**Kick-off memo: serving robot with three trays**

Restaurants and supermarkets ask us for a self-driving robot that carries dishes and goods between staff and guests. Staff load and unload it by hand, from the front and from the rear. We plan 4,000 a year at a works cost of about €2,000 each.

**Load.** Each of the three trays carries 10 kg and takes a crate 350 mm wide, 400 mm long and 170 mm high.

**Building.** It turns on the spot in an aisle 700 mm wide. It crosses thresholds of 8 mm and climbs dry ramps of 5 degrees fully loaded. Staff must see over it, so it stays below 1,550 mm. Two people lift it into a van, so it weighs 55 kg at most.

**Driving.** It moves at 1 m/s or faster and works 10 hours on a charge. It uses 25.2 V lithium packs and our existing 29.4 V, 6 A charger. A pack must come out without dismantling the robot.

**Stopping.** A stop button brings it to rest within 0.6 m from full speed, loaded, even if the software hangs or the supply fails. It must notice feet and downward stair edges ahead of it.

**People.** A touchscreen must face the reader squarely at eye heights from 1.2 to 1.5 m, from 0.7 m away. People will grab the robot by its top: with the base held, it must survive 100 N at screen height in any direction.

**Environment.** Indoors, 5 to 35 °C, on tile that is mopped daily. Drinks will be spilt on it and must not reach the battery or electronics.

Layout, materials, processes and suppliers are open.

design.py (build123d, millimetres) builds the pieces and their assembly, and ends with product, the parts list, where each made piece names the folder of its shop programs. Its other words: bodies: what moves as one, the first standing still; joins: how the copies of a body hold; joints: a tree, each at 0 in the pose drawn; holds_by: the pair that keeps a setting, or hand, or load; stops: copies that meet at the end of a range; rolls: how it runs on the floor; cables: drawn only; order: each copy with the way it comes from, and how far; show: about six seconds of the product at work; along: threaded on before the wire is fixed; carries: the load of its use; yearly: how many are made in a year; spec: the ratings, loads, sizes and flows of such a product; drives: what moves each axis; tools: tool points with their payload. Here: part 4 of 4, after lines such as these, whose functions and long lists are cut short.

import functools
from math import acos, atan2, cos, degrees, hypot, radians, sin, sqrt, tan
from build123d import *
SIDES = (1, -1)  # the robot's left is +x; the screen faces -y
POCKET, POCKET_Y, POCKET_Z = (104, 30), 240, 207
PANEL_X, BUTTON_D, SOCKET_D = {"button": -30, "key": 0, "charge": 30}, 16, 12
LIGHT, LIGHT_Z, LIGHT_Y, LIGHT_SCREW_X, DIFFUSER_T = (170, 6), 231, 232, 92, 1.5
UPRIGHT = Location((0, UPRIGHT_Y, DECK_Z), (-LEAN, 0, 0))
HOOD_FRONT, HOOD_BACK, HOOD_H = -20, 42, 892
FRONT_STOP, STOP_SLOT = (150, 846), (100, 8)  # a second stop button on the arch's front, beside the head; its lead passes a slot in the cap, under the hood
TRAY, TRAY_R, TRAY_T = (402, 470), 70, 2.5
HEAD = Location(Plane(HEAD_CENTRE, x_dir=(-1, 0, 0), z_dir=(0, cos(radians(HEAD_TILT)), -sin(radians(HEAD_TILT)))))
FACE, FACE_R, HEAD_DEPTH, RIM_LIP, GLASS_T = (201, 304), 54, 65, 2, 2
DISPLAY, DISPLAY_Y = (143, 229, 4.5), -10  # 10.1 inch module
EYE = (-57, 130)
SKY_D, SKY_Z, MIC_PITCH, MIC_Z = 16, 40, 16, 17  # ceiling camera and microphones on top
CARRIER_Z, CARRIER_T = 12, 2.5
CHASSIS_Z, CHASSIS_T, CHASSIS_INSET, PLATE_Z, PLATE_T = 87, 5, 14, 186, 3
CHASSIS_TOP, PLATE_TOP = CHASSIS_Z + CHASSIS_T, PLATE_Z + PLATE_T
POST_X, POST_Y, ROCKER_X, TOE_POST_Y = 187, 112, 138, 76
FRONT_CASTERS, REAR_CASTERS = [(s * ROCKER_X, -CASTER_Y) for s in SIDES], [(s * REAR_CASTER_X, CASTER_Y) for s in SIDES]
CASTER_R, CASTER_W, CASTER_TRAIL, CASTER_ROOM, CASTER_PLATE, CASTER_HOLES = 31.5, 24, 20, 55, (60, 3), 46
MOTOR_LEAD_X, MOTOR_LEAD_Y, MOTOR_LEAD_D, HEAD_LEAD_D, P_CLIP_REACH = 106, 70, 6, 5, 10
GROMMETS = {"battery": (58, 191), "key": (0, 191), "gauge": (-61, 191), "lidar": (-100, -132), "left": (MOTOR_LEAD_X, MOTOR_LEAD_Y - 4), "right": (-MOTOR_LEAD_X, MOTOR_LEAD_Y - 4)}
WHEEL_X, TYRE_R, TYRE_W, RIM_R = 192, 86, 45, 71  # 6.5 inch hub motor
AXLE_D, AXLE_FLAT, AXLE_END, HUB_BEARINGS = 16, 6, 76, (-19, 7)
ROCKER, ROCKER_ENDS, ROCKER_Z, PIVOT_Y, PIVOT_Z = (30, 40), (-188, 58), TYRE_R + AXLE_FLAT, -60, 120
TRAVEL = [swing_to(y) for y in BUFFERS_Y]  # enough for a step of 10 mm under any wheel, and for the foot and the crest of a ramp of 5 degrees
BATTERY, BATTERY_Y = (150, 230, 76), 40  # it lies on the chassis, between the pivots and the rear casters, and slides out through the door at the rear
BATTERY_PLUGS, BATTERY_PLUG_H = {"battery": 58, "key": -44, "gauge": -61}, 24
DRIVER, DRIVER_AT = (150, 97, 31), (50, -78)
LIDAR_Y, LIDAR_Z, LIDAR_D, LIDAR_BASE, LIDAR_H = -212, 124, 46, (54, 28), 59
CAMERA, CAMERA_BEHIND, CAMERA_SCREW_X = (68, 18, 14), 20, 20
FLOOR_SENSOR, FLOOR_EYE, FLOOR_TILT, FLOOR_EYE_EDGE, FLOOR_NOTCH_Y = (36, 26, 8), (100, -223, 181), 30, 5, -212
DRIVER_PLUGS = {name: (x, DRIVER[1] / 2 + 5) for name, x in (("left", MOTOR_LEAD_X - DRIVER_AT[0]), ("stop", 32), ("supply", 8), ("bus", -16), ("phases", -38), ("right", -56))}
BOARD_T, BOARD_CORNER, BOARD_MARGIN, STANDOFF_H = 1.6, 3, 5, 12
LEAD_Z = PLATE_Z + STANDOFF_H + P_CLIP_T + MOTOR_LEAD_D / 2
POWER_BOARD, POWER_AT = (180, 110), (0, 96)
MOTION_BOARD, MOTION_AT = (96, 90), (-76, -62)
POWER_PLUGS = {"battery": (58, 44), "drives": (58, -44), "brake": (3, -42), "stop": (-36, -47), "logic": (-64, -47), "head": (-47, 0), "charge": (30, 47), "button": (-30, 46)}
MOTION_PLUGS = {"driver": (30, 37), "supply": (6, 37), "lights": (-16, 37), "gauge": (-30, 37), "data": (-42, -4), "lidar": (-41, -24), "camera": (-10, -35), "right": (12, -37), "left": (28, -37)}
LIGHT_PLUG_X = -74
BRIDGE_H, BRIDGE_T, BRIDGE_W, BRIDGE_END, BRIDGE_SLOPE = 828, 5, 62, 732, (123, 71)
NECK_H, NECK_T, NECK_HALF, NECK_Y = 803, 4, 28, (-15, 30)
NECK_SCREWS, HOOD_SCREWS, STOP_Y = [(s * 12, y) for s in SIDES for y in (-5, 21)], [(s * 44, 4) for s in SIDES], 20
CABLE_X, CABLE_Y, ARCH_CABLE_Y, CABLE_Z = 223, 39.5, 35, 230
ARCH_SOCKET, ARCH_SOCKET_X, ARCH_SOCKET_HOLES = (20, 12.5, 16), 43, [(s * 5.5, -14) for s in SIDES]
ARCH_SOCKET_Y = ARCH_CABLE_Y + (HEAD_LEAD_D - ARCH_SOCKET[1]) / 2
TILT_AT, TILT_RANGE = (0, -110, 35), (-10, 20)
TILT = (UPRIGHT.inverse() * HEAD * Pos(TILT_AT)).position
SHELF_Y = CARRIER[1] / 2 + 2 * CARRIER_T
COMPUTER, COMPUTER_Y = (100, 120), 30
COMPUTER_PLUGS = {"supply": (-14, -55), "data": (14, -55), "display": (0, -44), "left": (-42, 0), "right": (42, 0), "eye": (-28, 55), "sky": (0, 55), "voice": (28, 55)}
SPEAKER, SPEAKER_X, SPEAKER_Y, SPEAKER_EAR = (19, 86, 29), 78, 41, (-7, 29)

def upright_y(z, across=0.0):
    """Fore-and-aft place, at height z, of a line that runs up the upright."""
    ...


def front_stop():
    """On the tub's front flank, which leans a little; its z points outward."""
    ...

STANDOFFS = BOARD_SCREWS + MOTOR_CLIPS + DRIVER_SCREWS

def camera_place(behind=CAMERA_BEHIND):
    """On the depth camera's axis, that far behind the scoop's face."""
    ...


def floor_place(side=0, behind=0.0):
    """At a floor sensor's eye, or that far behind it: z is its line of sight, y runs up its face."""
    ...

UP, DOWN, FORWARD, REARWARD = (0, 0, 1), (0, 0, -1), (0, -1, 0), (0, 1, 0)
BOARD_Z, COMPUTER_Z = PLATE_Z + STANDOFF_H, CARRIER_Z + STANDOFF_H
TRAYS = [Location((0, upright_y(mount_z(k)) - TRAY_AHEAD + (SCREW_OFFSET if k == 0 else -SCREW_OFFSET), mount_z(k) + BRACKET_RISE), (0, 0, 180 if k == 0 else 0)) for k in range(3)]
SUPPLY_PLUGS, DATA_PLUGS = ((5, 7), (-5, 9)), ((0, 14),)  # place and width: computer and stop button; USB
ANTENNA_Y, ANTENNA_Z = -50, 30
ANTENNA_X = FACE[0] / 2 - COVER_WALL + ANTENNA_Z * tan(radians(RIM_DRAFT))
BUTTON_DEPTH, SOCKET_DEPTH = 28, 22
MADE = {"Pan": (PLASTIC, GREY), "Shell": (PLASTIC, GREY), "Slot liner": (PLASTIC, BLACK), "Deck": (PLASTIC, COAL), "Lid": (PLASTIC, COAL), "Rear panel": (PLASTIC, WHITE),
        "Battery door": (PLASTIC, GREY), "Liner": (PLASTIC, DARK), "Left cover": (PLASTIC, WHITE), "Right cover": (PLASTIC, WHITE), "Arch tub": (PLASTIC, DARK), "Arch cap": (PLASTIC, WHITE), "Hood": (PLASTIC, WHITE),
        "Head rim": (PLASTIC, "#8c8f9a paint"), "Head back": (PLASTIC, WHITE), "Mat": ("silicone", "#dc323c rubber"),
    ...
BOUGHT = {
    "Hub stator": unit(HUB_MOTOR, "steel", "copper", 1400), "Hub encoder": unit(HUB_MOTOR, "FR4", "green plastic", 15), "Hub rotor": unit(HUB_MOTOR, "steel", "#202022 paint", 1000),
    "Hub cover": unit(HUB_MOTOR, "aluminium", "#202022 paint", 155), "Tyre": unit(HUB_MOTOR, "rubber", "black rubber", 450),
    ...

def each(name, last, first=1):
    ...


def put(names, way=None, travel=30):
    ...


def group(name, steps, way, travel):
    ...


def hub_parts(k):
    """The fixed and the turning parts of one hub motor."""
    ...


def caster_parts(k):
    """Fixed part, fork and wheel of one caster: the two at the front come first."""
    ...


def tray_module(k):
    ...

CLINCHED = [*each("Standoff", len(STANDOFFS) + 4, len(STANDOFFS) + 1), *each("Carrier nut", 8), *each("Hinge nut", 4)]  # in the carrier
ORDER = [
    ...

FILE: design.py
    *group("rear panel", [put("Rear panel-1"), put(["Diffuser-1", "Power button-1", "Main switch-1", "Charge socket-1"], REARWARD, 50), put(["Button nut-1", *each("Socket nut", 2)], FORWARD, 40), put("Bay seal-1", UP, 10),
                          put("Light board-1", FORWARD), put(each("Light screw", 2), FORWARD)], REARWARD, 60), put(each("Panel screw", 2), REARWARD),
    *group("battery", [put("Battery-1"), put(each("Battery pad", 2), REARWARD), put(each("Battery pad", 4, 3), FORWARD)], REARWARD, 420),
    put("Strap-1", REARWARD, 180), put(each("Strap screw", 2), REARWARD, 180), put("Battery door-1", REARWARD, 40), put(each("Door screw", 2), REARWARD, 40),
    put("Lid-1", UP), put(each("Lid screw", 8), UP), *tray_module(1), *tray_module(2), *tray_module(3)]


# ---------------------------------------------------------------- cables
def lead(d, corners, finish="black rubber"):
    """A cable through corners (body, point), each rounded to a little over three diameters."""
    points = [Vector(point) for _, point in corners]
    ways = [(b - a).normalized() for a, b in zip(points, points[1:])]
    through = [(corners[0][0], points[0], ways[0])]
    for k in range(1, len(points) - 1):
        reach = 3.4 * d * tan(radians(ways[k - 1].get_angle(ways[k])) / 2)
        through += [(corners[k - 1][0] if corners[k][0] == "head" else corners[k][0], points[k] - ways[k - 1] * reach, ways[k - 1]), (corners[k][0], points[k] + ways[k] * reach, ways[k])]
    through.append((corners[-1][0], points[-1], ways[-1]))
    return {"d": d, "finish": finish, "through": [[body, [round(v, 2) for v in point], [round(v, 4) for v in way]] for body, point, way in through]}


def fixed(*points):
    return [("frame", point) for point in points]


def in_head(*points):
    return [("head", (HEAD * Pos(point)).position) for point in points]


def plug(plugs, centre, name, z=BOARD_Z + BOARD_T):
    return (centre[0] + plugs[name][0], centre[1] + plugs[name][1], z)


power, motion = functools.partial(plug, POWER_PLUGS, POWER_AT), functools.partial(plug, MOTION_PLUGS, MOTION_AT)
driver = functools.partial(plug, DRIVER_PLUGS, DRIVER_AT, z=LEAD_Z)
computer = functools.partial(plug, COMPUTER_PLUGS, (0, COMPUTER_Y), z=COMPUTER_Z + BOARD_T + 2.5)


def arched(start, end, z):
    """Up from one plug, across at height z, and down into the other."""
    return [start, (*start[:2], z), (*end[:2], z), end]


def motor_lead(side, name):
    """Out of the axle, in a free loop that gives with the suspension, up through a grommet, and through a P-clip to the driver."""
    end, rise_x, x, loop_z = driver(name), side * (WHEEL_X - AXLE_END - 21), side * MOTOR_LEAD_X, LEAD_Z - 45
    across = [] if side > 0 else [(x, 0, LEAD_Z), (end[0], 0, LEAD_Z)]
    return lead(MOTOR_LEAD_D, [(f"{name} rocker", (side * (WHEEL_X - AXLE_END + 6), 0, TYRE_R)), (f"{name} rocker", (rise_x, 0, TYRE_R)),
                               *fixed((rise_x, 0, loop_z), (x, MOTOR_LEAD_Y, loop_z), (x, MOTOR_LEAD_Y, LEAD_Z), *across, end)])


def level(plugs, name, d):
    """Where a lead of diameter d starts in a socket that lies flat on its board."""
    return plugs(name, z=BOARD_Z + BOARD_T + d / 2)


def on_arch(*points):
    return fixed(*((UPRIGHT * Pos(point)).position for point in points))


def upright_lead(side, *start):
    """Over the foot, up the lane behind the core, and along the bridge to its socket."""
    h = NECK_H - HEAD_LEAD_D / 2
    arch = [(CABLE_X, CABLE_Y, BRIDGE_H + 3), (BRIDGE_SLOPE[0], ARCH_CABLE_Y, BRIDGE_H + 3), (BRIDGE_SLOPE[1], ARCH_CABLE_Y, h), (ARCH_SOCKET_X + ARCH_SOCKET[0] / 2, ARCH_CABLE_Y, h)]
    return lead(HEAD_LEAD_D, [*fixed(*start, (side * CABLE_X, 100, CABLE_Z), (side * CABLE_X, upright_y(CABLE_Z, CABLE_Y), CABLE_Z)), *on_arch(*((side * x, y, z) for x, y, z in arch))])


def head_lead(side, plug_x, end):
    """From its plug on the bridge over the neck's cheek, out of the hood and round the tilt axis."""
    x = side * ARCH_SOCKET_X + plug_x
    return lead(HEAD_LEAD_D, [*on_arch((x, ARCH_SOCKET_Y, NECK_H + ARCH_SOCKET[2]), (x, ARCH_SOCKET_Y, TILT.Z), (side * abs(end[0]), 6, TILT.Z)),
                              *in_head((end[0], *TILT_AT[1:]), (end[0], end[1] - 3, end[2]))])


def stop_lead():
    """From its plug on the bridge to the stop button, in a loop that lets the hood be lifted off."""
    x, high, low = ARCH_SOCKET_X + SUPPLY_PLUGS[1][0], NECK_H + 35, NECK_H + 19
    return lead(3, on_arch((x, ARCH_SOCKET_Y, NECK_H + ARCH_SOCKET[2]), (x, ARCH_SOCKET_Y, high), (-16, ARCH_SOCKET_Y, high), (-16, -6, low), (14, -6, low), (0, STOP_Y, high), (0, STOP_Y, HOOD_H - BUTTON_DEPTH)), "red rubber")


def front_stop_lead():
    """From the rear stop button through the cap's slot to the front one; it is pulled off the rear one before the hood is lifted away."""
    x, h = FRONT_STOP
    end = tuple((front_stop() * Pos(0, 0, -BUTTON_DEPTH)).position)
    return lead(3, on_arch((4, STOP_Y, HOOD_H - BUTTON_DEPTH), (4, STOP_Y, h), (x, STOP_Y, h), end), "red rubber")


def panel_lead(d, name, depth):
    end = level(power, name, d)
    return lead(d, fixed((end[0], POCKET_Y - depth, POCKET_Z), (end[0], end[1] + 45, POCKET_Z), (end[0], end[1] + 30, end[2]), end))


def driver_lead(name, socket, finish):
    """Straight out of a flat socket on the power board, and forward to the driver's terminals."""
    start, end = level(power, name, 6), driver(socket)
    return lead(6, fixed(start, (start[0], start[1] - 38, start[2]), (end[0], end[1] + 16, end[2]), end), finish)


def battery_lead(d, name, above, finish="black rubber"):
    """From the points above the upper plate down through a grommet, and forward into the battery's rear face."""
    x, y, z = BATTERY_PLUGS[name], BATTERY_Y + BATTERY[1] / 2 + 8, CHASSIS_TOP + BATTERY_PLUG_H
    across = [] if x == GROMMETS[name][0] else [(x, GROMMETS[name][1], z)]
    return lead(d, fixed(*above, (*GROMMETS[name], above[-1][2]), (*GROMMETS[name], z), *across, (x, y, z)), finish)


def floor_lead(side, name):
    start, x = (floor_place(side, FLOOR_SENSOR[2] / 2) * Pos(-side * FLOOR_SENSOR[0] / 2, 14)).position, side * 64
    past_driver = [(x, -145, CABLE_Z - 5), (motion(name)[0], -145, CABLE_Z - 5)] if side > 0 else [(x, -145, CABLE_Z - 5)]
    return lead(3, fixed(start, (x, start.Y, start.Z), *past_driver, motion(name, CABLE_Z - 5), motion(name)))


lidar_plug = (0, LIDAR_Y + LIDAR_BASE[0] / 2 + 4.5, LIDAR_Z + 14)
camera_plug = (camera_place() * Pos(-CAMERA[0] / 2, 0, CAMERA[2] / 2)).position
camera_socket, data_socket = level(motion, "camera", 4), level(motion, "data", HEAD_LEAD_D)
plug_z = COMPUTER_Z + BOARD_T + 2.5
# Supply rails
#   25.2 V: battery with its protection board -> battery lead (XT60, 2.5 mm2) -> 30 A fuse on the power board. The charge socket (29.4 V, 6 A) joins it through a 10 A fuse and a diode.
#     Its contacts are paired, in the charger's plug too: 1 and 2 plus, 3 and 4 minus.
#     The main switch at the rear works on the protection board, and leaves the battery's socket dead.
#   25.2 V drives, 24 A peak: stop relay on the power board -> drive lead (XT60, 2.5 mm2) -> motor driver -> one lead to each hub motor
#     (three phases of 1 mm2; 5 V, Hall sensors and encoder). At 0.83 N m/A each takes 6 A for 5 N m and 12 A for 10 N m, and makes 11.6 V at 1.2 m/s.
#     The driver's capacitors are charged through 10 ohm before the relay closes. A diode across its contacts lets braking current back to the battery.
#   12 V, 3 A: converter on the power board -> the stop relay's coil; left upright's lead -> supply socket -> computer; logic lead -> motion board -> lidar.
#   5 V, 3 A: converter on the power board -> logic lead -> motion board -> depth camera, floor sensors, light board; 3.3 V for its controller and inertial sensor.
#   The computer feeds and reads display, front camera, sky camera, microphones, speakers and antennas.
# Stopping
#   The two stop buttons stand in series. Their two contacts are two channels, on four cores of the left upright's lead. The computer stays on.
#   One goes through the stop lead to the driver's safe stop input: the driver brakes at 1.5 m/s2, 0.5 m from 1.2 m/s, and shuts its bridges off after 1 s.
#     That takes 5.5 N m a wheel and a friction of 0.38 with full load, and lifts no caster on a level floor. A reset or a dead controller opens the same loop.
#   The other starts a timer chip on the power board, which drops the stop relay after 1.5 s (1.4 to 1.6), whatever the controller does.
#   Two brake relays are fed by nothing but the driver's brake output, through the stop lead, so they close only once its bridges are off. Through the brake lead
#     they put 1 ohm in each phase: 4.6 A from 1.2 m/s, and 1.6 m/s2 empty or 1.0 loaded. Two holding relays add 0.47 ohm about 0.6 s after the drive rail has gone.
#     So with a flat battery or a blown fuse too the robot stops without skidding, and then creeps at 0.35 m/s at most on a slope of 5 degrees.
#   If the battery takes no braking current, the driver shuts its bridges off at 32 V, and the brake resistors stop the robot.
#   The motion board reads both channels and the drive rail; if they disagree, or the rail stays up behind a welded contact, it doesn't let the robot drive.
# Signals
#   The power button wakes the converters through a divider of its own. On CAN the motion board commands the driver, and reads the battery's charge, current and temperature and both floor sensors.
#   It reaches the computer by shielded USB, through the right upright's lead and the data socket.
#   The inertial sensors in the sky camera and on the motion board give the head's tilt, by which the view of the ceiling is corrected.
CABLES = [
    battery_lead(6, "battery", [level(power, "battery", 6)], "red rubber"),
    battery_lead(3, "key", [(PANEL_X["key"], POCKET_Y - SOCKET_DEPTH, POCKET_Z)]),
    battery_lead(3, "gauge", [motion("gauge"), motion("gauge", CABLE_Z - 6)]),
    driver_lead("drives", "supply", "red rubber"), driver_lead("brake", "phases", "black rubber"),
    motor_lead(1, "left"), motor_lead(-1, "right"),
    lead(3, fixed(*arched(power("stop"), (driver("stop")[0], -10, LEAD_Z), CABLE_Z - 6), driver("stop")), "red rubber"),
    lead(4, fixed(*arched(motion("driver"), (driver("bus")[0], -10, LEAD_Z), CABLE_Z - 2), driver("bus"))),
    lead(5, fixed(*arched(power("logic"), motion("supply"), CABLE_Z))),
    lead(4, fixed(lidar_plug, (0, -160, lidar_plug[2]), (-65, -160, lidar_plug[2]), *arched((*GROMMETS["lidar"], lidar_plug[2]), motion("lidar"), CABLE_Z - 2))),
    lead(4, fixed(camera_plug, (camera_socket[0], camera_plug.Y, camera_plug.Z), (camera_socket[0], camera_socket[1] - 55, camera_socket[2]), camera_socket)),
    floor_lead(1, "left"), floor_lead(-1, "right"),
    lead(3, fixed(motion("lights"), motion("lights", LIGHT_Z), (LIGHT_PLUG_X, LIGHT_Y - 40, LIGHT_Z), (LIGHT_PLUG_X, LIGHT_Y - BOARD_T, LIGHT_Z))),
    panel_lead(5, "charge", SOCKET_DEPTH), panel_lead(3, "button", BUTTON_DEPTH),
    upright_lead(1, power("head"), power("head", CABLE_Z)), upright_lead(-1, data_socket, (-178, *data_socket[1:]), (-178, 100, CABLE_Z)),
    head_lead(1, SUPPLY_PLUGS[0][0], computer("supply")), head_lead(-1, DATA_PLUGS[0][0], computer("data")), stop_lead(), front_stop_lead(),
    lead(1, in_head(*arched(computer("display", z=plug_z + 2.5), (0, -50, GLASS_T + DISPLAY[2]), plug_z + 8))),
    *(lead(2, in_head((s * 47, COMPUTER_Y, plug_z), (s * SPEAKER_X, COMPUTER_Y, plug_z))) for s in SIDES),
    *(lead(1.2, in_head((s * COMPUTER[0] / 2, -10, COMPUTER_Z + 1), (s * 70, -10, COMPUTER_Z + 1), (s * 80, ANTENNA_Y, ANTENNA_Z), (s * (ANTENNA_X - 0.6), ANTENNA_Y, ANTENNA_Z))) for s in SIDES),
    lead(1, in_head(computer("eye"), (EYE[0] / 2, 112, plug_z), (EYE[0] / 2, 112, 8), (EYE[0] + 8, EYE[1] - 3, 8))),
    lead(2, in_head(computer("sky"), (0, 100, plug_z), (0, 116, SKY_Z), (0, SHELF_Y - CARRIER_T - 14, SKY_Z))),
    lead(2, in_head(computer("voice"), (28, 100, plug_z), (32, 130, MIC_Z + 2), (32, FACE[1] / 2 - 4.6, MIC_Z + 2)))]

WHEELS = list(enumerate(zip(("left", "right"), SIDES), 1))
ON_HEAD = ["Head rim-1", "Glass tape-1", "Cover glass-1", "Display-1", "Front camera-1", "Sky pane-1", "Microphone array-1", *each("Antenna", 2), "Carrier-1", *each("Carrier screw", 4), *CLINCHED,
           "Computer-1", *each("Computer screw", 4), *each("Speaker", 2), *each("Speaker screw", 4), "Sky camera-1", *each("Sky camera screw", 2), "Head back-1",
           *each("Back screw", 4), *each("Hinge body", 2), *each("Hinge foot screw", 4)]
TRAY_LOAD = 10  # kg
CASTERS = list(enumerate(zip(FRONT_CASTERS + REAR_CASTERS, ("left rocker", "right rocker", "frame", "frame")), 1))
swivel = lambda angles: {f"swivel {k}": angle for k, angle in enumerate(angles, 1)}

product = {
    "name": "Serving robot with three trays",
    "yearly": 4000,
    "pieces": {**{name: {"folder": name.lower().replace(" ", "_"), "material": material, "finish": finish} for name, (material, finish) in MADE.items()}, **BOUGHT},
    "bodies": {"frame": ["Chassis-1"], "head": ON_HEAD,
               **{f"{name} rocker": [f"Rocker-{k}", f"Pivot pin-{k}", f"Pivot screw-{k}", f"Axle cap-{k}", *each("Clamp dowel", 2 * k, 2 * k - 1), *each("Clamp bolt", 4 * k, 4 * k - 3),
                                      caster_parts(k)[0], *hub_parts(k)[0]] for k, (name, _) in WHEELS},
               **{f"{name} wheel": hub_parts(k)[1] for k, (name, _) in WHEELS},
               **{f"caster fork {k}": [caster_parts(k)[1]] for k, _ in CASTERS}, **{f"caster wheel {k}": [caster_parts(k)[2]] for k, _ in CASTERS}},

    "joins": [*([f"Clamp dowel-{k}", f"Rocker-{(k + 1) // 2}", "press"] for k in range(1, 5)), *([f"{pin}-{k}", f"Core-{k}", "press"] for pin in ("Foot dowel", "Diamond pin") for k in (1, 2)),
              *([name, foot, "press"] for name, foot in zip(each("Foot pin", 4), 2 * ["Left foot-1"] + 2 * ["Right foot-1"])),
              *([name, f"Cheek-{k}", "press"] for name, k in zip(each("Cheek dowel", 6), (1, 2, 3, 4, 1, 3))), *([f"Pivot bush-{k}", f"Cheek-{k}", "press"] for k in range(1, 5)),
              *([name, "Deck-1", "press"] for name in each("Deck plug", 4)),
              *([name, "Upper plate-1", "press"] for name in each("Standoff", len(STANDOFFS))), *([name, "Carrier-1", "press"] for name in CLINCHED), *([name, "Cradle-1", "press"] for name in each("Cradle nut", 2)),
              *([name, "Deck-1", "press"] for name in each("Insert", 8)),  # knurled, and melted in with a hot tip
              *([f"Mat-{k}", f"Tray-{k}", "rests"] for k in range(1, 4)),
              *([name, "Battery-1", "glue"] for name in each("Battery pad", 4)), ["Gasket-1", "Deck-1", "glue"], ["Camera pane-1", "Shell-1", "glue"], ["Diffuser-1", "Rear panel-1", "glue"],
              *([tape, name, "glue"] for tape in ("Front deck tape-1", "Rear deck tape-1") for name in ("Shell-1", "Deck-1")),
              *([name, "Deck-1", "glue"] for name in each("Collar seal", 2)), ["Bay seal-1", "Rear panel-1", "glue"],
              ["Cover glass-1", "Glass tape-1", "glue"], *([name, "Head rim-1", "glue"] for name in ("Glass tape-1", "Front camera-1", "Sky pane-1", "Microphone array-1", *each("Antenna", 2)))],
    "joints": [*({"name": f"{name} suspension", "type": "hinge", "on": "frame", "moves": f"{name} rocker", "at": [s * ROCKER_X, PIVOT_Y, PIVOT_Z], "axis": [1, 0, 0], "range": TRAVEL} for _, (name, s) in WHEELS),
               *({"name": f"{name} wheel", "type": "hinge", "on": f"{name} rocker", "moves": f"{name} wheel", "at": [s * WHEEL_X, 0, TYRE_R], "axis": [1, 0, 0]} for _, (name, s) in WHEELS),
               *({"name": f"swivel {k}", "type": "hinge", "on": body, "moves": f"caster fork {k}", "at": [x, y, CHASSIS_Z - 12], "axis": [0, 0, 1]} for k, ((x, y), body) in CASTERS),
               *({"name": f"caster {k}", "type": "hinge", "on": f"caster fork {k}", "moves": f"caster wheel {k}", "at": [x, y + CASTER_TRAIL, CASTER_R], "axis": [1, 0, 0]} for k, ((x, y), _) in CASTERS),
               {"name": "head tilt", "type": "hinge", "on": "frame", "moves": "head", "at": list((HEAD * Pos(TILT_AT)).position), "axis": [1, 0, 0], "range": list(TILT_RANGE), "holds_by": ["Hinge shaft-1", "Hinge body-1"]}],
    "stops": [*({"joint": f"{name} suspension", "at": end, "between": [f"Rocker-{k}", buffer]} for k, (name, _) in WHEELS for end, buffer in zip(TRAVEL, each("Buffer", 2 * k, 2 * k - 1))),
              *({"joint": "head tilt", "at": angle, "between": ["Hinge shaft-1", "Hinge body-1"]} for angle in TILT_RANGE)],
    "drives": [{"joint": f"{name} wheel", "by": [f"Hub stator-{k}", f"Hub rotor-{k}"], "rated": 5, "peak": 10, "speed": 800, "brake": False} for k, (name, _) in WHEELS],
    "rolls": {"along": list(FORWARD), "wheels": [*([f"{name} wheel", f"Tyre-{k}"] for k, (name, _) in WHEELS), *([f"caster {k}", caster_parts(k)[2]] for k, _ in CASTERS)]},
    "tools": [{"on": f"Tray-{k}", "at": list((tray * Pos(0, 0, TRAY_T)).position), "payload_kg": TRAY_LOAD} for k, tray in enumerate(TRAYS, 1)],
    "carries": [{"on": [f"Tray-{k}"], "newtons": round(TRAY_LOAD * 9.81)} for k in range(1, 4)],
    "cables": CABLES,
    "order": ORDER,
    "show": [{"move": {"roll": 700}, "seconds": 2},
             {"move": {"head tilt": TILT_RANGE[1]}, "seconds": 0.7}, {"light": True, "seconds": 0.4}, {"move": {"head tilt": TILT_RANGE[0]}, "seconds": 0.8},
             {"move": {"head tilt": 0, **swivel((180, -180, 180, -180))}, "seconds": 0.7}, {"move": {"roll": 0}, "seconds": 2}, {"move": swivel((0, 0, 0, 0)), "seconds": 0.5}],
    "spec": {"size": [490, 510, 1370], "grams": 51000, "volts": 25.2, "run_hours": 10},
}
